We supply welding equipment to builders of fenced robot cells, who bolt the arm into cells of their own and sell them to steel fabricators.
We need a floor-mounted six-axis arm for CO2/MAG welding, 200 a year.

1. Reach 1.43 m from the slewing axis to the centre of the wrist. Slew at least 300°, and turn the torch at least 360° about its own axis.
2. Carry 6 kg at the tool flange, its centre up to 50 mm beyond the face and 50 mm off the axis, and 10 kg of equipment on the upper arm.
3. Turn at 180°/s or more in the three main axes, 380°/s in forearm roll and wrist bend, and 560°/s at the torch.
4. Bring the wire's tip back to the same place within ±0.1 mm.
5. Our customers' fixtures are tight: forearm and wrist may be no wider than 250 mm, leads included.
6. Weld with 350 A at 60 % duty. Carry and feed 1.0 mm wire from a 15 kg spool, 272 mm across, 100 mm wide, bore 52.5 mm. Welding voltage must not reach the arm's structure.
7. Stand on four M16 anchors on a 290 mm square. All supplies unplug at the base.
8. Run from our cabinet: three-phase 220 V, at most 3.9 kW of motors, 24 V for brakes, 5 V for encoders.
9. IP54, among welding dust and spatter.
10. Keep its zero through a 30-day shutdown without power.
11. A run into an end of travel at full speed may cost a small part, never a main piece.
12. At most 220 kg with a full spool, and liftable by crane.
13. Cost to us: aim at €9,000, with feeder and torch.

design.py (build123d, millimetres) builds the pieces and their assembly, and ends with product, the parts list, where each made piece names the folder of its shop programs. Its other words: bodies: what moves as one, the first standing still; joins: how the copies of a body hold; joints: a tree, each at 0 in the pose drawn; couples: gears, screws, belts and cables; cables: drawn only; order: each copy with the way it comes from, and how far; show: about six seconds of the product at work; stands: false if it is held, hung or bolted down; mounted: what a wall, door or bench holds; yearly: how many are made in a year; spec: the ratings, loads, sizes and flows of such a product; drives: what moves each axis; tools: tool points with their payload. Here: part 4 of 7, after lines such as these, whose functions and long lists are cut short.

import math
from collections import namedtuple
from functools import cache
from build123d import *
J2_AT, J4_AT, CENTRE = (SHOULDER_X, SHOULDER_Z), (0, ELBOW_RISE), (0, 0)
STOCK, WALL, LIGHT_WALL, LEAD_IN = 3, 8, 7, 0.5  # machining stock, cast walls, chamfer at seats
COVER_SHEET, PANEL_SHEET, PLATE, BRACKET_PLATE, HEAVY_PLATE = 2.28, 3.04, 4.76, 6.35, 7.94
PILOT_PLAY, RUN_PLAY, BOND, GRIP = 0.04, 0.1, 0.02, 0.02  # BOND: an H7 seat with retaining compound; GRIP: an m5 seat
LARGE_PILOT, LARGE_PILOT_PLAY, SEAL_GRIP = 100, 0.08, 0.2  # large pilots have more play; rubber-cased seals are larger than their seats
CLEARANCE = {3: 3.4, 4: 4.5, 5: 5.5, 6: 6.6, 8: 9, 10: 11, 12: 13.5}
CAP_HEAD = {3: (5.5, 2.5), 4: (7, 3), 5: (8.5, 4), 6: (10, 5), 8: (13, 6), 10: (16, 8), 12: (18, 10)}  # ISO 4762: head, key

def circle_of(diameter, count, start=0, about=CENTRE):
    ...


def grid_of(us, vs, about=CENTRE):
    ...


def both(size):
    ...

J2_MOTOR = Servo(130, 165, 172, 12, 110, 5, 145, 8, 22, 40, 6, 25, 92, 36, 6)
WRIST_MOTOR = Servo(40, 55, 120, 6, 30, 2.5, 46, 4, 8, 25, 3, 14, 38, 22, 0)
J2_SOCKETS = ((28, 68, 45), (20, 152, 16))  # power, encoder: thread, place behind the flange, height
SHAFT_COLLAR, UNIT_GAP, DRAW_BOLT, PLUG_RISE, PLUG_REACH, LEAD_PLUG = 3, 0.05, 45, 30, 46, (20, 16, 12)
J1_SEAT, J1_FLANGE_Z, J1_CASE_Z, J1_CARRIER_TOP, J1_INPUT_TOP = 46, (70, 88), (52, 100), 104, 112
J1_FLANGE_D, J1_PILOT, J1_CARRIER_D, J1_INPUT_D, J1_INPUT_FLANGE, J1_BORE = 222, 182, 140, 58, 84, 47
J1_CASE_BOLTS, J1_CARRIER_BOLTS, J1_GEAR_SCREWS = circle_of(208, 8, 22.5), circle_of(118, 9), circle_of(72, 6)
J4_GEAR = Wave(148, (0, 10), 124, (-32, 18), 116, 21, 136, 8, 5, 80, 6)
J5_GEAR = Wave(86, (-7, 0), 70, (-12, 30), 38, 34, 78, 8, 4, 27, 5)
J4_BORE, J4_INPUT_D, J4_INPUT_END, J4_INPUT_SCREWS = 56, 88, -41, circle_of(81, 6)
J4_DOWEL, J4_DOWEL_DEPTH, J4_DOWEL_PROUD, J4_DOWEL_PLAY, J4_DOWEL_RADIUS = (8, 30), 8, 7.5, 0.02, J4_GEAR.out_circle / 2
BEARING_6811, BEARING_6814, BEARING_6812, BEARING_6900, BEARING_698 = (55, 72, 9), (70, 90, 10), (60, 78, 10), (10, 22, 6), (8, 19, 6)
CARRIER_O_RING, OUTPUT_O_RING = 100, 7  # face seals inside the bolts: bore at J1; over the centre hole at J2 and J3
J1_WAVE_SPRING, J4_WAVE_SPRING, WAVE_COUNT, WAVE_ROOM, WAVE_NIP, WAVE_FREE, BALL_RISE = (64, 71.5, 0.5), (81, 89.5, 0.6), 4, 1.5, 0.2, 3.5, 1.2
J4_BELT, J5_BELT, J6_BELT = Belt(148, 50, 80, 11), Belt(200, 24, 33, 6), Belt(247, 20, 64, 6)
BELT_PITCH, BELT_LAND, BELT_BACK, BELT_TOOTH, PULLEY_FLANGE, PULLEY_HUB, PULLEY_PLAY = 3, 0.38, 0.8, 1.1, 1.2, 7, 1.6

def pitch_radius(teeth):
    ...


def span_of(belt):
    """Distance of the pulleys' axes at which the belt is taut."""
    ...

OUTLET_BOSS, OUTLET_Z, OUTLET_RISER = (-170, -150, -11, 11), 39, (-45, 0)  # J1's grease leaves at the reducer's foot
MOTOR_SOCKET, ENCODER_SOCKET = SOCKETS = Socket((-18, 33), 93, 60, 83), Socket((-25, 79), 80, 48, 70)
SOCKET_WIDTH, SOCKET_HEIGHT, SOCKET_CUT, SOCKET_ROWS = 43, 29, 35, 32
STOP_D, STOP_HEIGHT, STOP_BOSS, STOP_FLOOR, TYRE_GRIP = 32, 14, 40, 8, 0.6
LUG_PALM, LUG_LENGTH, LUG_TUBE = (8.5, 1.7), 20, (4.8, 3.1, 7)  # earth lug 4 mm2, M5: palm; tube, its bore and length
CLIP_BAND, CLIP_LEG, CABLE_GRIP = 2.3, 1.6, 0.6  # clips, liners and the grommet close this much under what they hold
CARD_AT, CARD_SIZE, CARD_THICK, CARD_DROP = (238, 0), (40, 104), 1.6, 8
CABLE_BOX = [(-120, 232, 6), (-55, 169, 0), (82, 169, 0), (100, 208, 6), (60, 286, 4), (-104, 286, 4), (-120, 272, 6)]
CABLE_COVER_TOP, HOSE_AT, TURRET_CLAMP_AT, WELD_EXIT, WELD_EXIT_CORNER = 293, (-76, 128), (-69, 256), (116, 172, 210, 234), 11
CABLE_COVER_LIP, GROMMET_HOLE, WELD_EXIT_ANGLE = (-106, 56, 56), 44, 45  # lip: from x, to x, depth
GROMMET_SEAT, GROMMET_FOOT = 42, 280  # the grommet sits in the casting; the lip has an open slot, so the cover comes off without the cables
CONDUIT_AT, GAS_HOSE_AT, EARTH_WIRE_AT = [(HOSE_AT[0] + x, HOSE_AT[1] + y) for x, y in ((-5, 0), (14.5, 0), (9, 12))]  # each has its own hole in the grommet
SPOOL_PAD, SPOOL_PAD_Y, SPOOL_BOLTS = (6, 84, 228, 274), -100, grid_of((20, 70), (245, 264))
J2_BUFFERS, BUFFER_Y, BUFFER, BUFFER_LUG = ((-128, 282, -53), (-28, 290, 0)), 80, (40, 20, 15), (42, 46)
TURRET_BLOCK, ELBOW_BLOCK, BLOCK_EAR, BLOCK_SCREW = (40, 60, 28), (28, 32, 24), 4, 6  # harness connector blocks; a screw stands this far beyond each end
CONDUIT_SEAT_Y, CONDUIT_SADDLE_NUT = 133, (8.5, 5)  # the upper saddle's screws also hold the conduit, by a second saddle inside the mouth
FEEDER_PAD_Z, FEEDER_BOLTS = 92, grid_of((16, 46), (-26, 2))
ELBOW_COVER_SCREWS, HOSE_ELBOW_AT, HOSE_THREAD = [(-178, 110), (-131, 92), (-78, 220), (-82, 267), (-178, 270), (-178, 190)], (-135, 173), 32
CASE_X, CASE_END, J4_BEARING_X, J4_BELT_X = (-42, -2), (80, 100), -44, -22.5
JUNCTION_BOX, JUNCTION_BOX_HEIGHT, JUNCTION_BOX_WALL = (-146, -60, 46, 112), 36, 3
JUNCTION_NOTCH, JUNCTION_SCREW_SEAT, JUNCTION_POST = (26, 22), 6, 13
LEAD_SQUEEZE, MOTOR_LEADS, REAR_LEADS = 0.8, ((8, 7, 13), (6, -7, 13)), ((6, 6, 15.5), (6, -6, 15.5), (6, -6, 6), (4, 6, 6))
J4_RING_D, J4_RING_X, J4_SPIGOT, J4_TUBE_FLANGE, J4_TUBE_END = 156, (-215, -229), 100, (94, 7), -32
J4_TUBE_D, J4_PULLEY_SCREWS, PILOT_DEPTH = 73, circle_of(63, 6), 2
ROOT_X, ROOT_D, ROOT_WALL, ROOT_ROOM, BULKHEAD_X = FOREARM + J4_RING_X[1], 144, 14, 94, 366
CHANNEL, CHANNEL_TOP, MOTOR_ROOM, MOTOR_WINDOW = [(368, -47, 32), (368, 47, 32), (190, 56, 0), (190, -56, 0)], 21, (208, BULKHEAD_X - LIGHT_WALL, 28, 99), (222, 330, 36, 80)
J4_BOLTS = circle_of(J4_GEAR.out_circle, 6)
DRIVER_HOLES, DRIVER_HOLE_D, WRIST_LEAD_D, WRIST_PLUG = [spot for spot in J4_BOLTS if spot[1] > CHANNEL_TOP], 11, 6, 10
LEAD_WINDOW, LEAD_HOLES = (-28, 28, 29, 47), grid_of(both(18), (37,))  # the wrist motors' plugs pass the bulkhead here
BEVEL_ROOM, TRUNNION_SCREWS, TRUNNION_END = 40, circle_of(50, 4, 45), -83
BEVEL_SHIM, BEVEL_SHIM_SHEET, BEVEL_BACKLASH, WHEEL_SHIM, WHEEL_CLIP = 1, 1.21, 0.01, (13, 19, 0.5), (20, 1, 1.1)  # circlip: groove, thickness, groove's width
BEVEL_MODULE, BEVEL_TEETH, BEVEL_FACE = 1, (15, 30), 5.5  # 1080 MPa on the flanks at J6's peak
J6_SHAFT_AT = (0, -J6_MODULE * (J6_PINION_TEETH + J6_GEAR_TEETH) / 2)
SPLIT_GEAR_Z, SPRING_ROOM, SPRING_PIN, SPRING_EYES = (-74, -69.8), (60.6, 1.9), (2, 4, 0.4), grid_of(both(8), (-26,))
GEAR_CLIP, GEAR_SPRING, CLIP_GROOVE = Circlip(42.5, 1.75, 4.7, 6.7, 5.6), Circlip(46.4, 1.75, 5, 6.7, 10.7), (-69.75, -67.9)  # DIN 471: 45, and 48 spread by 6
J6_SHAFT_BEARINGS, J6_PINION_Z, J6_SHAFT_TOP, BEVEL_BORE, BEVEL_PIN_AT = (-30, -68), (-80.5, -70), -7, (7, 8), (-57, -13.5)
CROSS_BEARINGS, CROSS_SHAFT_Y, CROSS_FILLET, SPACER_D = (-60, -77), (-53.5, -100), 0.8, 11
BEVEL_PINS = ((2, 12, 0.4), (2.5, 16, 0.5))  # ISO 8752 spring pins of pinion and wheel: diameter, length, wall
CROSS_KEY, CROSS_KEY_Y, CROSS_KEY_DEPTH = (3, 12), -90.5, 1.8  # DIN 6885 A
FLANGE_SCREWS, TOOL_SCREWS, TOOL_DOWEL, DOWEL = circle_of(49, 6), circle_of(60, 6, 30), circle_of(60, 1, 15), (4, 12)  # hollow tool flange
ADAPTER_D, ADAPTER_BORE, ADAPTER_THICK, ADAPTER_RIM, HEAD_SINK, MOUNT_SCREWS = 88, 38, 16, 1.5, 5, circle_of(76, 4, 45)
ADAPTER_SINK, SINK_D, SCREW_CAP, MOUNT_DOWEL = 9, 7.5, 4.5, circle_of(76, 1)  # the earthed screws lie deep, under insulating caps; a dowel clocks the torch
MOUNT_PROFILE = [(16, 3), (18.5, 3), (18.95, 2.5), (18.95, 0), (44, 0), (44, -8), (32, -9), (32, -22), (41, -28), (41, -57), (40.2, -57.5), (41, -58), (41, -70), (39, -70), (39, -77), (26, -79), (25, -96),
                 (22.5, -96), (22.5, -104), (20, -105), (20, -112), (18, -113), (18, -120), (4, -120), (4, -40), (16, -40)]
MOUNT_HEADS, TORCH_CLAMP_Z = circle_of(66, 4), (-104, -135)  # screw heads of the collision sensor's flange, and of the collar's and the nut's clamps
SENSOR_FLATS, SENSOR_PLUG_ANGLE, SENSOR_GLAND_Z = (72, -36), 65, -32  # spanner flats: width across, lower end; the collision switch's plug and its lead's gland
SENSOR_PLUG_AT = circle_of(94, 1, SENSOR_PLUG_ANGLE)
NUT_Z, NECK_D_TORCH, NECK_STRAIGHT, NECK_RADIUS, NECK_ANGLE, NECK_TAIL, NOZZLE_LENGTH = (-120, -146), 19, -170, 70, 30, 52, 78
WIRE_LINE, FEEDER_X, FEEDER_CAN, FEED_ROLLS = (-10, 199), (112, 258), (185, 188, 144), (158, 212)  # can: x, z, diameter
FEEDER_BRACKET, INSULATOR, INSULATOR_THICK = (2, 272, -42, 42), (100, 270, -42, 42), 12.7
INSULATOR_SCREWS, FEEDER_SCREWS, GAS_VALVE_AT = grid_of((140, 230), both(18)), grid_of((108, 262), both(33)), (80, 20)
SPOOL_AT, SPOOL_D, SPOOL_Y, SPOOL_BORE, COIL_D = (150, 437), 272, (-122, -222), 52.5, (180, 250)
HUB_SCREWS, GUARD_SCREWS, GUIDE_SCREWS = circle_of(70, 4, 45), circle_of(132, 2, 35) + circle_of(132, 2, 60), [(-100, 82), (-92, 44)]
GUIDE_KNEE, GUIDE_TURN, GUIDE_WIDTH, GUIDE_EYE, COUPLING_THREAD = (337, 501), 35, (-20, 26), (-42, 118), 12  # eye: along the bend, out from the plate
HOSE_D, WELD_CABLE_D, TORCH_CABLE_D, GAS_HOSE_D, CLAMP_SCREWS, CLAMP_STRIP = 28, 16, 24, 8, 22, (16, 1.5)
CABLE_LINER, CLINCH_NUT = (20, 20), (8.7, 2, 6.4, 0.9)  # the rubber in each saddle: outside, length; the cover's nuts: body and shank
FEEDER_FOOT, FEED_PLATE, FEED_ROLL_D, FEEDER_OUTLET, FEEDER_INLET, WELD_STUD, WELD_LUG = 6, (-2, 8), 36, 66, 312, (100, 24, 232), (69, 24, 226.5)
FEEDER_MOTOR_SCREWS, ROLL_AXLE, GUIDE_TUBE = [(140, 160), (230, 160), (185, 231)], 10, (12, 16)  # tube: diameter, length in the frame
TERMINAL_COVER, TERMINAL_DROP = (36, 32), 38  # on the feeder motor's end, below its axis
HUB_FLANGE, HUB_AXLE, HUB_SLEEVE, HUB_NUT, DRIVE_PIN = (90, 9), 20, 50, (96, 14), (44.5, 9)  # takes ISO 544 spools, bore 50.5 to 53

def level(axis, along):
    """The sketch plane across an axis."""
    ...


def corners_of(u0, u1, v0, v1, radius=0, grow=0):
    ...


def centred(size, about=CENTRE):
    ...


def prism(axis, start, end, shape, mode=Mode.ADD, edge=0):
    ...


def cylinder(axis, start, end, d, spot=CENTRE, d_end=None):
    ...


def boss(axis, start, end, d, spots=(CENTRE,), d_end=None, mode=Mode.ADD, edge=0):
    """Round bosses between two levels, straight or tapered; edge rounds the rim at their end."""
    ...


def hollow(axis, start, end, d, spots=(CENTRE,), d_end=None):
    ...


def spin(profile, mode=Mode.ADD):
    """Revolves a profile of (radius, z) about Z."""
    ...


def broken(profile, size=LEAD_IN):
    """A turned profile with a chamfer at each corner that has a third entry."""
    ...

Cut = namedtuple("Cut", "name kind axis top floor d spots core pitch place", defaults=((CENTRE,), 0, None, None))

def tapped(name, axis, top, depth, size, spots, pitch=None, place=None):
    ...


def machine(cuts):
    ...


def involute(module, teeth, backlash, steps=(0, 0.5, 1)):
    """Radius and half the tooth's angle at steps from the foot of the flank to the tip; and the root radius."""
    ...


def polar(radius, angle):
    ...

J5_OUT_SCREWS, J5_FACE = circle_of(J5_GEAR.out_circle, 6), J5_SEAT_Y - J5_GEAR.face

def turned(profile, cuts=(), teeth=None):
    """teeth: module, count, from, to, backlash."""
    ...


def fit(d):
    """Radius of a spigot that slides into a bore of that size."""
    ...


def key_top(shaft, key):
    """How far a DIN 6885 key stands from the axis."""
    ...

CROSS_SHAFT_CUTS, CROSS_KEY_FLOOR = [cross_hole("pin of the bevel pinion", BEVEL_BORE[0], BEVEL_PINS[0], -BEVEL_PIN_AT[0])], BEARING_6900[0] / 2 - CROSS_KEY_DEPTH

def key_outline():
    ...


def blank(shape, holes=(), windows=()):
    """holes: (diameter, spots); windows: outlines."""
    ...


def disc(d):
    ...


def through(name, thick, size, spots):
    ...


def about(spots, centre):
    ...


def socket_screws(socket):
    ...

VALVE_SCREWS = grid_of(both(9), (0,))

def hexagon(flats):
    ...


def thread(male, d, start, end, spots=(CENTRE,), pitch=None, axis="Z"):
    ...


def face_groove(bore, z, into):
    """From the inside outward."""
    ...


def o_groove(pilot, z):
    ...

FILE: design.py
def make_stop_tyre(stop):
    bore = (stop.pin[0] - TYRE_GRIP) / 2
    return turned([(bore, 0), (STOP_D / 2, 0), (STOP_D / 2, STOP_HEIGHT, 1), (bore, STOP_HEIGHT)])


def make_wave_spring(bore, outside, sheet):
    """Its waves are drawn a little higher than their room."""
    wave = (WAVE_ROOM + WAVE_NIP - sheet) / 2
    rims = [Edge.make_spline([(x, y, wave * (1 + math.cos(WAVE_COUNT * math.atan2(y, x))) - WAVE_NIP / 2) for x, y in circle_of(d, 12 * WAVE_COUNT)], periodic=True) for d in (bore, outside)]
    with BuildPart() as spring:
        extrude(Face.make_surface_from_curves(*rims), sheet, dir=(0, 0, 1))
    return spring.part


@cache
def make_buffer():
    """Urethane, bonded to a steel plate with a stud."""
    d, high, stud = BUFFER
    return turned([(0, -stud), (4, -stud, 1.6), (4, 0), (d / 2, 0), (d / 2, high, 4), (0, high)])


def make_circlip(clip, eyes=()):
    """Its gap looks toward -y."""
    inner, across = clip.seat / 2, clip.gap / 2 + 2.5
    with BuildPart() as ring:
        with BuildSketch() as flat:
            with Locations((0, 0.2 * clip.back)):
                Circle(inner + 0.8 * clip.back)
            with Locations(*grid_of(both(across), (-0.6 * inner,))):
                Rectangle(5, inner + clip.lug, align=(Align.CENTER, Align.MAX))
            Circle(inner + clip.lug, mode=Mode.INTERSECT)
            Circle(inner, mode=Mode.SUBTRACT)
            Rectangle(clip.gap, inner + 2 * clip.lug, align=(Align.CENTER, Align.MAX), mode=Mode.SUBTRACT)
            fillet(flat.vertices(), 0.15 * clip.back)
            with Locations(*(eyes or grid_of(both(across), (-math.sqrt((inner + clip.lug - 2.5) ** 2 - across ** 2),)))):
                Circle(1.25, mode=Mode.SUBTRACT)
        extrude(amount=clip.thick)
    return ring.part


def make_bore_circlip():
    """DIN 472; its gap looks toward -y."""
    r, (lug, back, gap, eye) = WHEEL_CLIP[0] / 2, (4.1, 2.2, 5, 2)
    with BuildPart() as ring:
        with BuildSketch():
            Circle(r)
            with Locations((0, -0.2 * back)):
                Circle(r - 0.8 * back, mode=Mode.SUBTRACT)
            with PolarLocations(r - lug / 2, 2, -125, 140):
                Circle(lug / 2 - 0.1)
                Circle(eye / 2, mode=Mode.SUBTRACT)
            Rectangle(gap, 2 * r, align=(Align.CENTER, Align.MAX), mode=Mode.SUBTRACT)
        extrude(amount=WHEEL_CLIP[1])
    return ring.part


def make_gear_spring():
    """Its eyes pull the two pins together."""
    return make_circlip(GEAR_SPRING, [(x - math.copysign(0.4, x), y) for x, y in SPRING_EYES])


@cache
def make_screw_cap():
    return turned([(0, 0), ((SINK_D + 0.1) / 2, 0), ((SINK_D + 0.1) / 2, SCREW_CAP, 1), (0, SCREW_CAP)])


def make_spring_pin(d, length, wall):
    with BuildPart() as pin:
        spin(broken([(d / 2 - wall, -length), (d / 2, -length, wall), (d / 2, 0, wall), (d / 2 - wall, 0)]))
        prism("Z", 0, -length, corners_of(*both(0.06 * d), -d, 0), Mode.SUBTRACT)
    return pin.part


def make_parallel_key():
    with BuildPart() as key:
        prism("X", CROSS_KEY_FLOOR, CROSS_KEY_FLOOR + CROSS_KEY[0], key_outline())
    return key.part


@cache
def make_clinch_nut():
    body, high, shank, long = CLINCH_NUT
    return turned([(2.5, -long), (shank / 2, -long), (shank / 2, 0), (body / 2, 0), (body / 2, high), (2.5, high)])


LUG_MOUTH = (LUG_LENGTH - LUG_PALM[0] / 2, 0, LUG_TUBE[0] / 2)


@cache
def make_earth_lug():
    (wide, thick), (tube, bore, barrel), (end, _, high) = LUG_PALM, LUG_TUBE, LUG_MOUTH
    with BuildPart() as lug:
        prism("Z", 0, thick, [(-wide / 2, -wide / 2, 4), (wide / 2, -wide / 2, 2), (end - barrel + 1, -1.5, 0), (end - barrel + 1, 1.5, 0), (wide / 2, wide / 2, 2), (-wide / 2, wide / 2, 4)])
        boss("X", end - barrel - 1, end, tube, [(0, high + 0.1)])
        hollow("X", end - barrel + 1, end, bore, [(0, high + 0.1)])
        hollow("Z", 0, thick, 5.3)
    return lug.part


@cache
def make_p_clip(size):
    """The leads run along y, above the origin."""
    (d, screw, end, wide, bolt), thick, r = size, CLIP_LEG, size.d / 2 + CLIP_BAND
    with BuildPart() as clip:
        prism("Z", 0, thick, [(0, -wide / 2, 0), (end, -wide / 2, 4.5), (end, wide / 2, 4.5), (0, wide / 2, 0)])
        boss("Y", *both(wide / 2), 2 * r - 0.2, [(0, r)])
        hollow("Y", *both(wide), d - CABLE_GRIP, [(0, r)])
        hollow("Z", 0, thick, bolt + 0.3, [(screw, 0)])
    return clip.part


@cache
def make_standoff():
    with BuildPart() as standoff:
        prism("Z", 0, CARD_DROP, hexagon(5.5))
        boss("Z", 0, -PANEL_SHEET, 3)
        hollow("Z", CARD_DROP, 2, 3)
    return standoff.part


@cache
def make_hole_plug(d):
    r = d / 2 + 0.15
    return turned([(0, -LIGHT_WALL), (r, -LIGHT_WALL, 2), (r, 0), (r + 1, 0), (r + 1, 1.5, 1), (0, 1.5)])


def make_lead_bush():
    """Drawn in the forearm's bulkhead; its lip lies in the motors' room."""
    left, right, _, top = LEAD_WINDOW
    with BuildPart() as bush:
        prism("X", MOTOR_ROOM[1], BULKHEAD_X, corners_of(*LEAD_WINDOW, 4, SEAL_GRIP / 2))
        prism("X", MOTOR_ROOM[1] - 2, MOTOR_ROOM[1], corners_of(left + 2, right - 2, top - 4, top + 3, 2))
        hollow("X", MOTOR_ROOM[1] - 2, BULKHEAD_X, WRIST_LEAD_D, LEAD_HOLES)
    return bush.part


@cache
def make_lead_seal(leads):
    """z = 0 is the face that it stands on, y = 0 the outside of the wall that it fills."""
    (wide, high), wall = JUNCTION_NOTCH, JUNCTION_BOX_WALL
    with BuildPart() as seal:
        for start, end, grow in ((-wall - 1.5, -wall, 2), (-wall, 0, LEAD_SQUEEZE), (0, 3, 2)):
            prism("Y", start, end, [(-wide / 2 - grow, 0, 0), (wide / 2 + grow, 0, 0), (wide / 2 + grow, high + grow, 4 + grow), (-wide / 2 - grow, high + grow, 4 + grow)])
        for d, *spot in leads:
            hollow("Y", -wall - 1.5, 3, d, [spot])
    return seal.part


def make_oval_grommet():
    """z = 0 is the outside of the wall. It closes round the welding cable, which passes in a bend."""
    window = centred((WELD_EXIT[1] - WELD_EXIT[0], WELD_EXIT[3] - WELD_EXIT[2]))
    with BuildPart() as grommet:
        for start, end, grow in ((-WALL - 1.5, -WALL, 1.5), (-WALL, 0, 0), (0, 2, 3)):
            prism("Z", start, end, corners_of(*window, WELD_EXIT_CORNER + grow, grow))
        with Locations(Pos(0, 0, -WALL / 2) * Rot(0, WELD_EXIT_ANGLE, 0) * Pos(-3 * WELD_CABLE_D, 0, 0) * Rot(90, 0, 0)):
            Torus(3 * WELD_CABLE_D, WELD_CABLE_D / 2, mode=Mode.SUBTRACT)
    return grommet.part


def make_sealing_cap():
    r = (BEVEL_ROOM + SEAL_GRIP) / 2
    return turned([(0, 0), (r, 0, 1), (r, 3.5, 1), (r - 2, 3.5), (r - 2, 1.5), (0, 1.5)])


def make_lock_nut(d):
    with BuildPart() as nut:
        prism("Z", 0, 5, hexagon(d + 6))
        hollow("Z", 0, 5, d)
    return nut.part


def make_gland(d, cable):
    with BuildPart() as gland:
        spin([(0, -WALL), (d / 2, -WALL), (d / 2, 0), (d / 2, 18), (d / 2 - 0.5, 20, 3), (d / 2 - 2, 23), (0, 23)])
        for start, end in ((0, 4), (9, 17)):
            prism("Z", start, end, hexagon(d + 3))
        hollow("Z", -WALL, 23, cable + 0.2)
    return gland.part


def make_grommet():
    """It is squeezed into the casting's hole, and the cover's lip slides into its groove."""
    r, seat, top, foot = GROMMET_HOLE / 2, (GROMMET_SEAT + LEAD_SQUEEZE) / 2, CABLE_BOX[4][1] - CABLE_COVER_TOP - SEAL_GRIP, GROMMET_FOOT - CABLE_COVER_TOP
    with BuildPart() as grommet:
        spin(broken([(0, foot), (seat, foot, 2), (seat, top), (r + 2.5, top), (r + 2.5, -COVER_SHEET), (r + SEAL_GRIP, -COVER_SHEET), (r + SEAL_GRIP, 0), (r + 5, 0), (r + 4, 6, 3), (0, 6)]))
        for d, (x, y) in ((HOSE_D, CONDUIT_AT), (GAS_HOSE_D, GAS_HOSE_AT), (3, EARTH_WIRE_AT)):
            hollow("Z", foot, 6, d - CABLE_GRIP, [(x - HOSE_AT[0], y - HOSE_AT[1])])
    return grommet.part


SADDLE_HOLES = grid_of(both(CLAMP_SCREWS), (0,))


@cache
def make_saddle_clamp(d, nuts=False):
    """It closes on something of that diameter; nuts: its feet have threads."""
    r, high, (wide, thick) = d / 2, d - CABLE_GRIP, CLAMP_STRIP
    with BuildPart() as clamp:
        prism("Z", 0, thick, corners_of(*both(CLAMP_SCREWS + wide / 2), *both(wide / 2), 6))
        prism("Y", *both(wide / 2), [(-r - thick, 0, 0), (r + thick, 0, 0), (r + thick, high + thick, r + 1), (-r - thick, high + thick, r + 1)])
        prism("Y", *both(wide), corners_of(-r, r, -r, high, r - 0.5), Mode.SUBTRACT)
        if nuts:
            boss("Z", 0, CONDUIT_SADDLE_NUT[1], CONDUIT_SADDLE_NUT[0], SADDLE_HOLES)
        hollow("Z", 0, CONDUIT_SADDLE_NUT[1], 5 if nuts else CLEARANCE[5], SADDLE_HOLES)
    return clamp.part


@cache
def make_cable_liner():
    """It stands out at both edges of its saddle."""
    (d, long), bore = CABLE_LINER, (WELD_CABLE_D - CABLE_GRIP) / 2
    return turned([(bore, -long / 2, 1), (d / 2, -long / 2, 1), (d / 2, long / 2, 1), (bore, long / 2, 1)])


# ================================================================ bought: motors; the shaft points along +z from the flange, the plugs along +y
def servo_outline(motor, relief=False):
    with BuildSketch() as frame:
        Rectangle(motor.frame, motor.frame)
        Circle(motor.corner / 2, mode=Mode.INTERSECT)
        if relief:  # room for the bolts, and shallow cooling flutes
            for x, y in circle_of(motor.circle, 4, 45):
                SlotCenterPoint((1.3 * x, 1.3 * y), (x, y), CAP_HEAD[motor.screw][0] + 2, mode=Mode.SUBTRACT)
            with PolarLocations(motor.frame / 2, 4):
                with Locations(*grid_of((0,), both(0.2 * motor.frame))):
                    Rectangle(0.04 * motor.frame, 0.07 * motor.frame, mode=Mode.SUBTRACT)
    return frame.sketch


def servo_levels(motor):
    """Where the stator and the brake end."""
    return -0.7 * (motor.length - motor.cap_length), motor.cap_length - motor.length


def collar(motor):
    return motor.spigot + SHAFT_COLLAR


def lead_plugs(motor):
    """Where the power and the encoder lead leave a motor with flat plugs."""
    return [(0, side + LEAD_PLUG[2], z) for side, z in ((motor.frame / 2, servo_levels(motor)[0] + LEAD_PLUG[1]), (motor.frame / 2, servo_levels(motor)[1] + LEAD_PLUG[1] / 2 + 2))]


def upright_socket(d, back, height):
    boss("Y", J2_MOTOR.frame / 2 - 4 if back < J2_MOTOR.length - J2_MOTOR.cap_length else J2_MOTOR.cap / 2 - 4, J2_MOTOR.frame / 2 + height - 12, d + 8, [(0, -back)])
    boss("Y", J2_MOTOR.frame / 2, J2_MOTOR.frame / 2 + height, d, [(0, -back)])


def flat_plug(x, y, z):
    prism("Y", y - LEAD_PLUG[2] - 1, y, corners_of(*centred(LEAD_PLUG[:2], (x, z)), 3), edge=2)


@cache
def make_servo_stator(motor):
    end = servo_levels(motor)[0]
    with BuildPart() as stator:
        prism("Z", 0, -motor.flange, servo_outline(motor))
        prism("Z", -motor.flange, end, servo_outline(motor, True))
        spin(broken([(0, 0), (fit(motor.pilot), 0), (fit(motor.pilot), motor.spigot, 1), (0, motor.spigot)]))
        if motor is J2_MOTOR:
            upright_socket(*J2_SOCKETS[0])
        elif motor is not WRIST_MOTOR:
            flat_plug(*lead_plugs(motor)[0])
        hollow("Z", 0, -motor.flange, CLEARANCE[motor.screw], circle_of(motor.circle, 4, 45))
        if motor.end_thread:  # its flange closes a grease chamber
            spin(face_groove(motor.pilot + 2, 0, -1), Mode.SUBTRACT)
        hollow("Z", motor.spigot, end, motor.shaft + 4 + 2 * UNIT_GAP)
        hollow("Z", -motor.flange - 6 + UNIT_GAP, end + 6 - UNIT_GAP, motor.frame / 2 + 1)
    return stator.part


@cache
def make_servo_brake(motor):
    start, end = servo_levels(motor)
    with BuildPart() as brake:
        prism("Z", start, end, servo_outline(motor, True))
        if motor not in (J2_MOTOR, WRIST_MOTOR):
            flat_plug(*lead_plugs(motor)[1])
        hollow("Z", start, end, motor.shaft + 1)
    return brake.part


@cache
def make_servo_encoder(motor):
    start = servo_levels(motor)[1]
    with BuildPart() as encoder:
        boss("Z", start, -motor.length, motor.cap, edge=motor.cap / 14)
        if motor is J2_MOTOR:
            upright_socket(*J2_SOCKETS[1])
        elif motor is WRIST_MOTOR:  # one keyed plug for power, brake and encoder
            prism("Z", 1 - motor.length, -motor.length - WRIST_PLUG, corners_of(*centred(LEAD_PLUG[:2]), 3), edge=2)
        hollow("Z", start, start - motor.cap_length / 2, motor.shaft + 1)
    return encoder.part


def shaft_key(shaft, key, length, end):
    prism("X", 0, key_top(shaft, key), corners_of(*both(key / 2), end - 2 - length, end - 2, key / 2 - 0.1))


def end_hole(motor):
    return [tapped("end screw", "Z", motor.shaft_length, -2.5 * motor.end_thread, motor.end_thread, [CENTRE])] if motor.end_thread else []


@cache
def make_servo_rotor(motor):
    (back, brake), r, drum = servo_levels(motor), motor.shaft / 2, motor.frame / 4
    with BuildPart() as rotor:
        spin(broken([(0, brake - 5), (r, brake - 5), (r, back + 1), (r + 2, back + 1), (r + 2, back + 6), (drum, back + 6), (drum, -motor.flange - 6), (r + 2, -motor.flange - 6),
                     (r + 2, collar(motor)), (r, collar(motor)), (r, motor.shaft_length, 1), (0, motor.shaft_length)]))
        shaft_key(motor.shaft, motor.key, motor.key_length, motor.shaft_length)
        machine(end_hole(motor))
    return rotor.part


def quarter_bend(d, bore, radius, z):
    """Turns from +z to +x."""
    section = level("Z", z) * (disc(d) - disc(bore) if bore else disc(d)).face()
    add(Solid.revolve(section, 90, Axis((radius, 0, z), (0, 1, 0))))


def make_angled_plug(d):
    """z = 0 is the top of its socket."""
    with BuildPart() as plug:
        spin(broken([(d / 2, -10), (d / 2 + 4, -10, 2), (d / 2 + 4, 6, 2), (d / 2 - 1, 6), (d / 2 - 1, PLUG_RISE - 0.6 * d), (0, PLUG_RISE - 0.6 * d), (0, 0), (d / 2, 0)]))
        quarter_bend(d - 2, 0, 0.6 * d, PLUG_RISE - 0.6 * d)
        boss("X", 0.6 * d, PLUG_REACH - 12, d - 2, [(0, PLUG_RISE)])
        boss("X", PLUG_REACH - 14, PLUG_REACH, d + 1, [(0, PLUG_RISE)], edge=3)
    return plug.part


# ================================================================ bought: reducers
def shrouded(r, z0, z1, grow=0):
    """The collar by which a reducer's output runs in its main bearings."""
    return [(r + grow, z0 - grow), (r + 3 + grow, z0 - grow), (r + 3 + grow, z1 + grow), (r + grow, z1 + grow)]


def case_bolts(gear):
    return circle_of(gear.circle, gear.count, 180 / gear.count)


def make_cycloid_case(gear):
    inner, top = fit(gear.output) + UNIT_GAP, gear.thick + 4
    profile = [(inner, -gear.back), (fit(gear.pilot), -gear.back, 2), *o_groove(gear.pilot, -8), (fit(gear.pilot), 0), (gear.flange / 2, 0, 1), (gear.flange / 2, gear.thick, 1),
               (inner + 6, gear.thick), (inner + 6, top), (inner, top), *shrouded(fit(gear.output), -2, 12, UNIT_GAP)[::-1]]
    return turned(profile, [Cut("case bolts", "drill", "Z", gear.thick, -1, CLEARANCE[gear.screw], case_bolts(gear))])


def cycloid_taps(gear):
    return [tapped("arm bolts", "Z", gear.face, -20, gear.row_screw, gear.rows)]


def make_cycloid_output(gear):
    r = fit(gear.output)
    return turned([(gear.bore / 2, 2 - gear.back), (r, 2 - gear.back), *shrouded(r, -2, 12), (r, gear.face, 2),
                   *face_groove(gear.bore + OUTPUT_O_RING, gear.face, -1)[::-1], (gear.bore / 2, gear.face)],
                  [*cycloid_taps(gear), Cut("dowel", "ream", "Z", gear.face, gear.face - gear.dowel[1] / 2, gear.dowel[0], [(0, gear.dowel_radius)])])


def draw_bolt_seat(motor):
    return motor.shaft_length + DRAW_BOLT - 2 * motor.end_thread


def make_cycloid_input(gear, motor):
    """Drawn on its motor's shaft; z = 0 is the motor's flange."""
    seat, r, head = draw_bolt_seat(motor), gear.bore / 2 - 1, CAP_HEAD[motor.end_thread][0] / 2 + 0.5
    with BuildPart() as shaft:
        spin(broken([(motor.shaft / 2, collar(motor), 1), (r, collar(motor), 1), (r, seat + 8, 2), (head, seat + 8), (head, seat), (CLEARANCE[motor.end_thread] / 2, seat),
                     (CLEARANCE[motor.end_thread] / 2, motor.shaft_length + 1), (motor.shaft / 2, motor.shaft_length + 1)]))
        prism("Z", collar(motor), motor.shaft_length + 1, corners_of(0, key_top(motor.shaft, motor.key) + 0.4, *both(motor.key / 2)), Mode.SUBTRACT)
    return shaft.part


J1_O_RING_Z, J1_INPUT_FOOT = J1_FLANGE_Z[1] + 6, J1_FLANGE_Z[0]
J1_CARRIER_TAPS, J1_INPUT_TAPS = [tapped("carrier bolts", "Z", J1_SEAT, 19, 10, J1_CARRIER_BOLTS)], [tapped("gear screws", "Z", J1_INPUT_TOP, J1_CARRIER_TOP + 1 - J1_INPUT_TOP, 5, J1_GEAR_SCREWS)]


def make_j1_reducer_case():
    inner, r, (low, high) = fit(J1_CARRIER_D) + UNIT_GAP, fit(J1_PILOT), J1_CASE_Z
    profile = [(inner, low), (r, low, 2), (r, J1_FLANGE_Z[0]), (J1_FLANGE_D / 2, J1_FLANGE_Z[0], 1), (J1_FLANGE_D / 2, J1_FLANGE_Z[1], 1), (r, J1_FLANGE_Z[1]), *o_groove(J1_PILOT, J1_O_RING_Z),
               (r, high, 2), (inner, high), *shrouded(fit(J1_CARRIER_D), low + 10, high - 10, UNIT_GAP)[::-1]]
    return turned(profile, [Cut("case bolts", "drill", "Z", J1_FLANGE_Z[0], J1_FLANGE_Z[1] + 1, CLEARANCE[8], J1_CASE_BOLTS)])


def make_j1_reducer_carrier():
    r, seat = fit(J1_CARRIER_D), J1_INPUT_D / 2
    return turned([(J1_BORE / 2, J1_SEAT), *face_groove(CARRIER_O_RING, J1_SEAT, 1), (r, J1_SEAT, 2), *shrouded(r, J1_CASE_Z[0] + 10, J1_CASE_Z[1] - 10), (r, J1_CARRIER_TOP, 2), (seat + UNIT_GAP, J1_CARRIER_TOP),
                   *shrouded(seat, J1_INPUT_FOOT, J1_INPUT_FOOT + 12, UNIT_GAP)[:0:-1], (J1_BORE / 2, J1_INPUT_FOOT - UNIT_GAP)],
                  [*J1_CARRIER_TAPS, Cut("grease way", "drill", "Z", J1_SEAT, J1_CARRIER_TOP, 6, [OUTLET_RISER])])


def make_j1_reducer_input():
    r = J1_INPUT_D / 2
    return turned([(J1_BORE / 2, J1_INPUT_FOOT), *shrouded(r, J1_INPUT_FOOT, J1_INPUT_FOOT + 12)[1:], (r, J1_CARRIER_TOP + 1), (fit(J1_INPUT_FLANGE), J1_CARRIER_TOP + 1),
                   (fit(J1_INPUT_FLANGE), J1_INPUT_TOP, 1), (J1_BORE / 2, J1_INPUT_TOP)], J1_INPUT_TAPS)


J4_OUTPUT_CUTS = [tapped("forearm bolts", "Z", J4_GEAR.face, -11, J4_GEAR.out_screw, J4_BOLTS), Cut("dowel", "ream", "Z", J4_GEAR.face, J4_GEAR.face - J4_DOWEL_DEPTH, J4_DOWEL[0] + J4_DOWEL_PLAY, [(0, J4_DOWEL_RADIUS)])]
J4_INPUT_TAPS = [tapped("tube screws", "Z", J4_INPUT_END, 11, 4, J4_INPUT_SCREWS)]
J5_OUTPUT_TAPS, J4_O_RING_Z = [tapped("wrist screws", "Z", J5_GEAR.face, -11, J5_GEAR.out_screw, J5_OUT_SCREWS)], -7
WAVE_SPLIT, WAVE_COLLAR = 2, (5, 13)


def make_wave_housing(gear, input_d):
    (back, front), (low, high), r, out = gear.body_z, gear.flange_z, fit(gear.body), gear.output / 2 - 2 * (gear is J4_GEAR)
    groove = o_groove(gear.body, J4_O_RING_Z) if gear is J4_GEAR else []
    profile = [(input_d / 2 + UNIT_GAP, back), (r, back, 2), *groove, (r, low), (gear.flange / 2, low, 1), (gear.flange / 2, high, 1), (r, high), (r, front, 2), (out + UNIT_GAP, front),
               *shrouded(out, *WAVE_COLLAR, UNIT_GAP)[::-1], (out + UNIT_GAP, WAVE_SPLIT), (input_d / 2 + 3 + UNIT_GAP, WAVE_SPLIT), (input_d / 2 + 3 + UNIT_GAP, back + 6 - UNIT_GAP), (input_d / 2 + UNIT_GAP, back + 6 - UNIT_GAP)]
    return turned(profile, [Cut("bolts", "drill", "Z", high, low - 1, CLEARANCE[gear.screw], case_bolts(gear))])


def make_wave_output(gear, bore, taps):
    out, lip = gear.output / 2 - 2 * (gear is J4_GEAR), gear.body_z[1] + 0.5
    return turned([(bore / 2, WAVE_SPLIT + UNIT_GAP), (out, WAVE_SPLIT + UNIT_GAP), *shrouded(out, *WAVE_COLLAR), (out, lip), (fit(gear.output), lip), (fit(gear.output), gear.face, 1), (bore / 2, gear.face)], taps)


def make_wave_input(gear, d, bore, end, taps=()):
    with BuildPart() as generator:
        spin(broken([(bore / 2, end), (d / 2, end, 1), (d / 2, gear.body_z[0] + 6), (d / 2 + 3, gear.body_z[0] + 6), (d / 2 + 3, WAVE_SPLIT), (bore / 2, WAVE_SPLIT)]))
        if not bore:
            shaft_key(d, WRIST_MOTOR.key, WRIST_MOTOR.key_length, end + WRIST_MOTOR.key_length + 4)
        machine(taps)
    return generator.part


# ================================================================ bought: belts, pulleys and bevel gears
def pulley_screw(bore, key):
    """Thread, length, and the radius at which the set screw bears on the key."""
    return *((4, 5) if bore > 12 else (3, 4)), key_top(bore, key)


def pulley_thread(bore, key):
    d, _, start = pulley_screw(bore, key)
    return thread(False, d, start, bore / 2 + 7, [(0, -PULLEY_HUB / 2)], axis="X")


def pulley_length(belt):
    return belt.width + PULLEY_PLAY + 2 * PULLEY_FLANGE


def toothed_rim(belt, teeth):
    """From z = 0 up, with a groove along +x."""
    r, length = pitch_radius(teeth) - BELT_LAND, pulley_length(belt)
    with BuildSketch() as rim:
        Circle(r)
        with PolarLocations(r - 0.25, teeth):
            Circle(1, mode=Mode.SUBTRACT)
    prism("Z", PULLEY_FLANGE, length - PULLEY_FLANGE, rim.sketch)
    for z in (0, length - PULLEY_FLANGE):
        boss("Z", z, z + PULLEY_FLANGE, round(2 * r + 4.5))


def make_pulley(belt, teeth, bore, key):
    with BuildPart() as pulley:
        toothed_rim(belt, teeth)
        spin([(0, -PULLEY_HUB), (bore / 2 + 1.7, -PULLEY_HUB), (bore / 2 + 1.7, 0.5 - PULLEY_HUB), (bore / 2 + 7, 0.5 - PULLEY_HUB), (bore / 2 + 7, 0), (0, 0)])
        hollow("Z", -PULLEY_HUB, pulley_length(belt), bore)
        prism("Z", -PULLEY_HUB, pulley_length(belt), corners_of(0, key_top(bore, key) + 0.1, *both(key / 2)), Mode.SUBTRACT)
        hollow("X", 0, bore / 2 + 8, pulley_screw(bore, key)[0], [(0, -PULLEY_HUB / 2)])
    return pulley.part


J4_PULLEY_X = J4_BELT_X - pulley_length(J4_BELT) / 2


def make_j4_pulley():
    seat, foot = J4_TUBE_END + RUN_PLAY - J4_PULLEY_X, J4_BEARING_X + BEARING_6814[2] - J4_PULLEY_X
    with BuildPart() as pulley:  # its collar holds the bearing's inner ring
        toothed_rim(J4_BELT, J4_BELT.large)
        boss("Z", foot, 0, BEARING_6814[0] + 5)
        hollow("Z", foot, seat, BEARING_6814[0] + GRIP + PILOT_PLAY)
        hollow("Z", foot, pulley_length(J4_BELT), J4_BORE)
        hollow("Z", seat, pulley_length(J4_BELT), CLEARANCE[3], J4_PULLEY_SCREWS)
    return pulley.part


def belt_point(belt, s, out):
    """s along the pitch line from the far side of the large pulley, which is at the origin; the small one lies on +x."""
    large, small, span = pitch_radius(belt.large), pitch_radius(belt.small), span_of(belt)
    lean = math.asin((large - small) / span)
    run, wrap, length = span * math.cos(lean), large * (math.pi / 2 + lean), belt.teeth * BELT_PITCH
    s %= length
    if s > length / 2:
        return Vector(belt_point(belt, length - s, out).X, -belt_point(belt, length - s, out).Y)
    if s <= wrap:
        return polar(large + out, math.pi + s / large)
    if s <= wrap + run:
        return polar(large + out, lean - math.pi / 2) + polar(s - wrap, lean)
    return Vector(span, 0) + polar(small + out, (s - length / 2) / small)


def belt_phase(belt, angle):
    """The first tooth's place on a belt that lies at that angle, and the turn of the motor's pulley that meshes with it."""
    first = -pitch_radius(belt.large) * math.radians(angle + 180) % BELT_PITCH
    return first, angle + math.degrees((first - belt.teeth * BELT_PITCH / 2) % BELT_PITCH / pitch_radius(belt.small))


def make_belt(belt, angle):
    first, wrap = belt_phase(belt, angle)[0], math.pi / 2 + math.asin(pitch_radius(belt.large - belt.small) / span_of(belt))
    ends = [pitch_radius(belt.large) * wrap, belt.teeth * BELT_PITCH / 2 - pitch_radius(belt.small) * (math.pi - wrap)]
    a, b, c, d, far, near = [belt_point(belt, s, BELT_BACK) for s in (*ends, -ends[1], -ends[0], 0, belt.teeth * BELT_PITCH / 2)]
    back = Wire([Edge.make_line(a, b), Edge.make_three_point_arc(b, near, c), Edge.make_line(c, d), Edge.make_three_point_arc(d, far, a)])
    teeth = Wire.make_polygon([belt_point(belt, first + k * BELT_PITCH + along, -BELT_LAND - deep) for k in range(belt.teeth) for along, deep in ((-0.9, 0), (-0.45, BELT_TOOTH), (0.45, BELT_TOOTH), (0.9, 0))])
    with BuildPart() as loop:
        extrude(Face(back, [teeth]), belt.width / 2, both=True)
    return loop.part

def make_bevel_gear(teeth, mate, phase, pin, pin_z, hub):
    """The apex is the origin and the hub lies toward +z; hub: its profile from the back of the teeth round to the bore's front."""
    cone, reach = math.atan2(teeth, mate), BEVEL_MODULE * math.hypot(teeth, mate) / 2
    small, virtual = 1 - BEVEL_FACE / reach, teeth / math.cos(cone)
    on_back = lambda high, across=0: Vector(reach * math.sin(cone) + high * math.cos(cone), across, reach * math.cos(cone) - high * math.sin(cone))
    flank = [(r * math.cos(a) - BEVEL_MODULE * virtual / 2, r * math.sin(a)) for r, a in involute(BEVEL_MODULE, virtual, BEVEL_BACKLASH, (0, 0.25, 0.5, 0.75, 1))[0]]
    flank = [(-1.6 * BEVEL_MODULE, flank[0][1]), *flank]
    section = [on_back(h, t) for h, t in flank] + [on_back(h, -t) for h, t in flank[::-1]]
    tooth = Solid.make_loft([Wire.make_polygon([p * k for p in section]) for k in (small, 1)], True)
    root, toe = on_back(-1.25 * BEVEL_MODULE), on_back(-1.25 * BEVEL_MODULE) * (small - 0.01)
    with BuildPart() as gear:
        spin([(hub[-1][0], toe.Z), (toe.X, toe.Z), (1.01 * root.X, 1.01 * root.Z), *hub])
        add([tooth.rotate(Axis.Z, phase + 360 * k / teeth) for k in range(teeth)])
        hollow("X", *both(10), pin[0], [(0, pin_z)])
    return gear.part


BEVEL_PIN_Z = (J6_SHAFT_AT[1] - BEVEL_PIN_AT[0], -BEVEL_PIN_AT[1])
BEVEL_HUB = (6.4, 8)  # radii


def make_bevel_pinion():
    end, floor, r = J6_SHAFT_AT[1] - CROSS_BEARINGS[0], J6_SHAFT_AT[1] - CROSS_SHAFT_Y[0] - 0.3, BEVEL_BORE[0] / 2
    return make_bevel_gear(*BEVEL_TEETH, 90, BEVEL_PINS[0], BEVEL_PIN_Z[0], [(BEVEL_HUB[0], 16), (BEVEL_HUB[0], end), (r + 1, end), (r, end - 1), (r, floor), (0, floor)])


def make_bevel_wheel():
    end = -J6_SHAFT_BEARINGS[0] - BEARING_698[2]
    return make_bevel_gear(*BEVEL_TEETH[::-1], 0, BEVEL_PINS[1], BEVEL_PIN_Z[1], [(13, 10.5), (BEVEL_HUB[1], 10.5), (BEVEL_HUB[1], 17), (SPACER_D / 2, 17), (SPACER_D / 2, end), ((BEVEL_BORE[1] + BOND) / 2, end)])


# ================================================================ bought: connectors
SOCKET_FLANGE, SOCKET_TAIL, PANEL_TAIL, FITTING_HEIGHT, LEVER_STRIP = 5, -16, -14, 20, 1.5


def make_multipole_socket(size):
    """Its levers are shut, and drawn in one with it."""
    long, wide, high = size.length - 21, SOCKET_WIDTH - 2 * LEVER_STRIP - 1, SOCKET_HEIGHT
    with BuildPart() as socket:
        prism("Z", 0, SOCKET_FLANGE, corners_of(*centred((size.length, SOCKET_WIDTH)), 5))
        with BuildPart():
            for side in both(1) if size is MOTOR_SOCKET else (1,):
                if size is MOTOR_SOCKET:
                    prism("Y", *both(wide / 2 + LEVER_STRIP), [(side * (long / 2 - out), z, 2) for out, z in ((22, 10), (12, 10), (-1.5, high - 4), (-1.5, high + 9), (6, high + 9))])
                else:
                    prism("X", *both(long / 2 + LEVER_STRIP), [(wide / 2 - out, z, 2) for out, z in ((24, 10), (14, 10), (-2.5, high - 4), (-2.5, high + 9), (6, high + 9))])
            prism("Z", high, high + 9, corners_of(*centred((long, wide))), Mode.SUBTRACT)
        prism("Z", SOCKET_FLANGE, high, corners_of(*centred((long, wide)), 6))
        prism("Z", high, high - 14, corners_of(*centred((long - 8, wide - 6)), 3), Mode.SUBTRACT)
        prism("Z", SOCKET_TAIL, high - 5, corners_of(*centred((size.cut - 3, SOCKET_CUT - 6)), 2))
        hollow("Z", high - 5, high - 12, 3, grid_of(range(10 - size.cut // 2, size.cut // 2 - 9, (size.cut - 20) // 4), (-9, 0, 9)))
        hollow("Z", 0, SOCKET_FLANGE, CLEARANCE[4], socket_screws(size))
    return socket.part


def make_panel_coupling(d, head, height):
    return turned([(0, PANEL_TAIL), (d / 2, PANEL_TAIL, 1), (d / 2, 0), (head / 2, 0), (head / 2, height, 3), (d / 4, height), (d / 4, 2), (0, 2)])


def make_connector_block(size):
    screw = size[1] / 2 + BLOCK_SCREW
    with BuildPart() as block:
        prism("Z", 0, BLOCK_EAR, corners_of(*both(6), *both(screw + 5), 5))
        prism("Z", 0, size[2], corners_of(*centred(size), 2), edge=1.5)
        hollow("Z", 0, BLOCK_EAR, CLEARANCE[5], grid_of((0,), both(screw)))
    return block.part


def make_conduit_fitting():
    """Straight; the conduit latches into its mouth, and can turn there."""
    bore, mouth = HOSE_D / 2 - 2, HOSE_D / 2
    with BuildPart() as fitting:
        spin([(bore, PANEL_TAIL), (HOSE_THREAD / 2, PANEL_TAIL), (HOSE_THREAD / 2, 0), (30, 0), (30, 6, 4), (mouth + 5, 6), (mouth + 5, FITTING_HEIGHT, 2), (mouth, FITTING_HEIGHT, 1), (mouth, 4), (bore, 4)])
    return fitting.part


COUPLING_LENGTH = 30


def make_conduit_coupling():
    """Of plastic, since the wire is at welding voltage."""
    with BuildPart() as coupling:
        spin(broken([(1.5, PANEL_TAIL), (COUPLING_THREAD / 2, PANEL_TAIL, 1), (COUPLING_THREAD / 2, 0), (7, 0), (7, 12), (9, 12, 1), (9, COUPLING_LENGTH, 3), (1.5, COUPLING_LENGTH)]))
        prism("Z", 0, 6, blank(hexagon(17), [(3, [CENTRE])]))
    return coupling.part


# ================================================================ bought: feeder, spool and torch
BRACKET_TOP = FEEDER_PAD_Z + BRACKET_PLATE
FEEDER_Z, (WIRE_Y, WIRE_Z) = BRACKET_TOP + INSULATOR_THICK, WIRE_LINE
ROLL_WIDTH = FEED_PLATE[0] - WIRE_Y + 7
LOWER_ROLLS, UPPER_ROLLS = [[(x, WIRE_Z + side * (FEED_ROLL_D / 2 + 0.4)) for x in FEED_ROLLS] for side in both(1)]


def make_feeder_frame():
    (front, rear), (near, far) = FEEDER_X, FEED_PLATE
    with BuildPart() as frame:
        prism("Z", FEEDER_Z, FEEDER_Z + FEEDER_FOOT, corners_of(*INSULATOR, 6, -1))
        prism("Y", far, near, [(front + 14, FEEDER_Z + 1, 0), (rear - 14, FEEDER_Z + 1, 0), (rear, WIRE_Z - 30, 8), (rear, WIRE_Z + 44, 10), (front, WIRE_Z + 44, 10), (front, WIRE_Z - 30, 8)])
        for x in (front, rear - 22):  # wire guides
            prism("Y", near, WIRE_Y - 14, corners_of(x, x + 22, WIRE_Z - 16, WIRE_Z + 16, 3), edge=2)
        boss("Y", near, WIRE_Y - 22, 52, [(FEEDER_CAN[0], FEEDER_Z + 34)], edge=8)  # drive gear's guard
        boss("Y", near, near - ROLL_WIDTH, ROLL_AXLE, LOWER_ROLLS + UPPER_ROLLS)  # the rolls' axles and their knobs
        boss("Y", near - ROLL_WIDTH, near - ROLL_WIDTH - 11, 18, LOWER_ROLLS + UPPER_ROLLS, edge=1.5)
        prism("Y", near, WIRE_Y - 14, corners_of(front, rear, WIRE_Z + 38, WIRE_Z + 49, 4))  # pressure arms and their handles
        for start, end, d in ((49, 63, 8), (63, 93, 18), (93, 105, 12)):
            boss("Z", WIRE_Z + start, WIRE_Z + end, d, [(front + 16, WIRE_Y - 3), (rear - 16, WIRE_Y - 3)], edge=1.5 * (d > 8))
        hollow("Z", FEEDER_Z, FEEDER_Z + FEEDER_FOOT, CLEARANCE[5], FEEDER_SCREWS)
        hollow("Y", near, far, CLEARANCE[5], FEEDER_MOTOR_SCREWS)
        hollow("X", front, front + GUIDE_TUBE[1], GUIDE_TUBE[0], [WIRE_LINE])
        hollow("X", rear, rear - GUIDE_TUBE[1], GUIDE_TUBE[0], [WIRE_LINE])
        hollow("X", front, rear, 3, [WIRE_LINE])
    return frame.part


FEEDER_MOTOR_TAPS, TIGHT = [tapped("screws", "Y", FEED_PLATE[1], 12, 5, FEEDER_MOTOR_SCREWS)], 0.08


def make_feeder_motor():
    x, z, d = FEEDER_CAN
    with BuildPart() as motor:
        boss("Y", FEED_PLATE[1], FEED_PLATE[1] + 10, d - 6, [(x, z)])
        boss("Y", FEED_PLATE[1] + 10, FEED_PLATE[1] + 16, d - 4, [(x, z)], edge=1)
        boss("Y", FEED_PLATE[1] + 16, INSULATOR[3], d - 8, [(x, z)], edge=8)
        boss("Y", INSULATOR[3], INSULATOR[3] + 3, 34, [(x, z)], edge=2)
        boss("Y", INSULATOR[3], INSULATOR[3] + 3, 16, circle_of(84, 2, 20, (x, z)), edge=1)  # brush caps
        prism("Y", INSULATOR[3], INSULATOR[3] + 3, corners_of(*centred(TERMINAL_COVER, (x, z - TERMINAL_DROP)), 3), edge=1)
        machine(FEEDER_MOTOR_TAPS)
    return motor.part


@cache
def make_feed_roll():
    """With its gear behind it; z = 0 is the feed plate."""
    r, bore, end = FEED_ROLL_D / 2, ROLL_AXLE / 2 + UNIT_GAP, ROLL_WIDTH - UNIT_GAP
    return turned([(bore, UNIT_GAP), (r, UNIT_GAP), (r, 3), (r - 2, 3), (r - 2, 4), (r, 4), (r, end, 2), (bore, end)])


def make_feeder_outlet():
    with BuildPart() as block:
        prism("X", FEEDER_X[0], FEEDER_X[0] - 24, corners_of(WIRE_Y - 18, WELD_STUD[1] + 12, WIRE_Z - 18, WIRE_Z + 18, 4))
        boss("X", FEEDER_X[0] - 24, FEEDER_OUTLET, TORCH_CABLE_D + 14, [WIRE_LINE], edge=3)
        prism("Z", WIRE_Z + 18, WIRE_Z + 22, corners_of(WELD_LUG[0] + 16, WELD_STUD[0] + 11, WELD_STUD[1] - 11, WELD_STUD[1] + 11, 6))  # the welding cable's lug: palm and barrel
        boss("X", WELD_LUG[0], WELD_LUG[0] + 20, WELD_CABLE_D + 2, [WELD_LUG[1:]], edge=3)
        prism("Z", WIRE_Z + 22, WELD_STUD[2] - 3, [(*spot, 0) for spot in circle_of(19, 6, 0, WELD_STUD[:2])])
        boss("Z", WIRE_Z, WELD_STUD[2], 10, [WELD_STUD[:2]])
        boss("X", FEEDER_X[0], FEEDER_X[0] + GUIDE_TUBE[1], GUIDE_TUBE[0] + TIGHT, [WIRE_LINE])
        hollow("X", FEEDER_OUTLET, FEEDER_X[0] + GUIDE_TUBE[1], 3, [WIRE_LINE])
    return block.part


def make_feeder_inlet():
    with BuildPart() as inlet:
        boss("X", FEEDER_X[1], FEEDER_X[1] + 20, 14, [WIRE_LINE])
        boss("X", FEEDER_X[1] + 20, FEEDER_INLET, 22, [WIRE_LINE], 14)
        boss("X", FEEDER_X[1], FEEDER_X[1] - GUIDE_TUBE[1], GUIDE_TUBE[0] + TIGHT, [WIRE_LINE])
        hollow("X", FEEDER_X[1] - GUIDE_TUBE[1], FEEDER_INLET, 3, [WIRE_LINE])
    return inlet.part


VALVE_BODY, VALVE_COIL, VALVE_NIPPLE = (30, 22, 24), (26, 30), 21
VALVE_TAPS = [tapped("screws", "Z", 0, 9.5, 6, VALVE_SCREWS)]


def make_gas_valve_body():
    with BuildPart() as body:
        prism("Z", 0, VALVE_BODY[2], corners_of(*centred(VALVE_BODY), 2))
        boss("X", 0, -VALVE_NIPPLE, 12, [(0, VALVE_BODY[2] - 8)])  # in
        boss("Y", 0, -VALVE_NIPPLE, 12, [(0, VALVE_BODY[2] - 8)])  # out
        machine(VALVE_TAPS)
    return body.part


def make_gas_valve_coil():
    with BuildPart() as coil:
        boss("Z", VALVE_BODY[2], VALVE_BODY[2] + VALVE_COIL[1], VALVE_COIL[0], edge=3)
    return coil.part


# Hub and spool are drawn with z = -y, from the bracket's face
GUARD_Y = SPOOL_PAD_Y - HEAVY_PLATE
SPOOL_Z, HUB_TAPS = [GUARD_Y - y for y in SPOOL_Y], [through("screws", HUB_FLANGE[1], 6, HUB_SCREWS)]


def make_hub_axle():
    return turned([(0, 0), (HUB_FLANGE[0] / 2, 0), (HUB_FLANGE[0] / 2, HUB_FLANGE[1]), (HUB_AXLE / 2, HUB_FLANGE[1]), (HUB_AXLE / 2, SPOOL_Z[1]), (HUB_AXLE, SPOOL_Z[1]), (HUB_AXLE, SPOOL_Z[1] + 10, 2), (0, SPOOL_Z[1] + 10)], HUB_TAPS)


def make_hub_sleeve():
    bore, foot, end = HUB_AXLE / 2 + UNIT_GAP, HUB_FLANGE[1] + UNIT_GAP, SPOOL_Z[1] + HUB_NUT[1]
    with BuildPart() as sleeve:
        spin(broken([(bore, foot), (54, foot), (54, SPOOL_Z[0]), (HUB_SLEEVE / 2, SPOOL_Z[0]), (HUB_SLEEVE / 2, end, 2), (HUB_AXLE + 1, end), (HUB_AXLE + 1, SPOOL_Z[1] - UNIT_GAP), (bore, SPOOL_Z[1] - UNIT_GAP)]))
        boss("Z", SPOOL_Z[0], SPOOL_Z[0] + 12, DRIVE_PIN[1], [(DRIVE_PIN[0], 0)])
    return sleeve.part


def make_hub_nut():
    start, end = SPOOL_Z[1], SPOOL_Z[1] + HUB_NUT[1]
    with BuildPart() as nut:
        boss("Z", start, end + 4, HUB_NUT[0], edge=3)
        hollow("Z", start + 4, end + 4, 22, circle_of(HUB_NUT[0] + 8, 8))
        hollow("Z", start, end + 1, HUB_SLEEVE)
    return nut.part


def make_spool():
    (start, end), bore, barrel = SPOOL_Z, SPOOL_BORE / 2, COIL_D[0] / 2
    with BuildPart() as spool:
        spin([(bore, start), (SPOOL_D / 2, start), (SPOOL_D / 2, start + 4), (barrel, start + 4), (barrel, end - 4), (SPOOL_D / 2, end - 4), (SPOOL_D / 2, end), (bore, end),
              (bore, start + 20), (bore + 4, start + 20), (bore + 4, end - 4), (barrel - 4, end - 4), (barrel - 4, start + 4), (bore + 4, start + 4), (bore + 4, start + 16), (bore, start + 16)])
        hollow("Z", start, start + 4, DRIVE_PIN[1] + 1, [(DRIVE_PIN[0], 0)])
    return spool.part


def make_wire_coil():
    return turned([(COIL_D[0] / 2, SPOOL_Z[0] + 4), (COIL_D[1] / 2, SPOOL_Z[0] + 4), (COIL_D[1] / 2, SPOOL_Z[1] - 4), (COIL_D[0] / 2, SPOOL_Z[1] - 4)])


# The torch hangs from z = 0; its neck bends toward +x
NECK_END = Pos(NECK_RADIUS, 0, NECK_STRAIGHT) * Rot(0, -NECK_ANGLE, 0) * Pos(-NECK_RADIUS, 0, 0)


def screw_heads(axis, start, end, spots):
    """The unit's own M4 screws, of which only the heads are drawn."""
    head, key = CAP_HEAD[4]
    boss(axis, start, end, head, spots, edge=0.4)
    for spot in spots:
        prism(axis, end, end + math.copysign(2, start - end), [(*corner, 0) for corner in about([corner[:2] for corner in hexagon(key)], spot)], Mode.SUBTRACT)


def make_torch_mount():
    with BuildPart() as mount:
        spin(MOUNT_PROFILE)
        hollow("Z", 0, -8, CLEARANCE[4], MOUNT_SCREWS)
        hollow("Z", -8, NUT_Z[0], 8, MOUNT_SCREWS)
        hollow("Z", 0, -DOWEL[1] / 2 - 1, DOWEL[0] + 0.02, MOUNT_DOWEL)
        for side in both(1):
            prism("Z", -22, SENSOR_FLATS[1], corners_of(-30, 30, *sorted((side * SENSOR_FLATS[0] / 2, side * 50))), Mode.SUBTRACT)
        boss("Z", -2, -18, 9, SENSOR_PLUG_AT, edge=2)
        boss("Z", -18, SENSOR_GLAND_Z, 2.5, SENSOR_PLUG_AT)
        add(cylinder("X", 34, 51, 7, (0, SENSOR_GLAND_Z)).rotate(Axis.Z, SENSOR_PLUG_ANGLE))
        screw_heads("Z", -76, -81.5, MOUNT_HEADS)
        screw_heads("X", 16, 27, [(0, TORCH_CLAMP_Z[0])])
    return mount.part


def make_torch_nut():
    with BuildPart() as nut:
        boss("Z", NUT_Z[0], NUT_Z[0] - 8, 26)
        prism("Z", NUT_Z[0] - 6, NUT_Z[1], hexagon(30), edge=1.5)
        screw_heads("Y", 12, 19, [(0, TORCH_CLAMP_Z[1])])
        hollow("Z", *NUT_Z, 8)
    return nut.part


def make_torch_neck():
    with BuildPart() as neck:
        section = (disc(NECK_D_TORCH) - disc(8)).face()
        add([Solid.extrude(level("Z", NUT_Z[1]) * section, (0, 0, NECK_STRAIGHT - NUT_Z[1])), NECK_END * Solid.extrude(section, (0, 0, -NECK_TAIL)),
             Solid.revolve(level("Z", NECK_STRAIGHT) * section, NECK_ANGLE, Axis((NECK_RADIUS, 0, NECK_STRAIGHT), (0, -1, 0)))])
    return neck.part
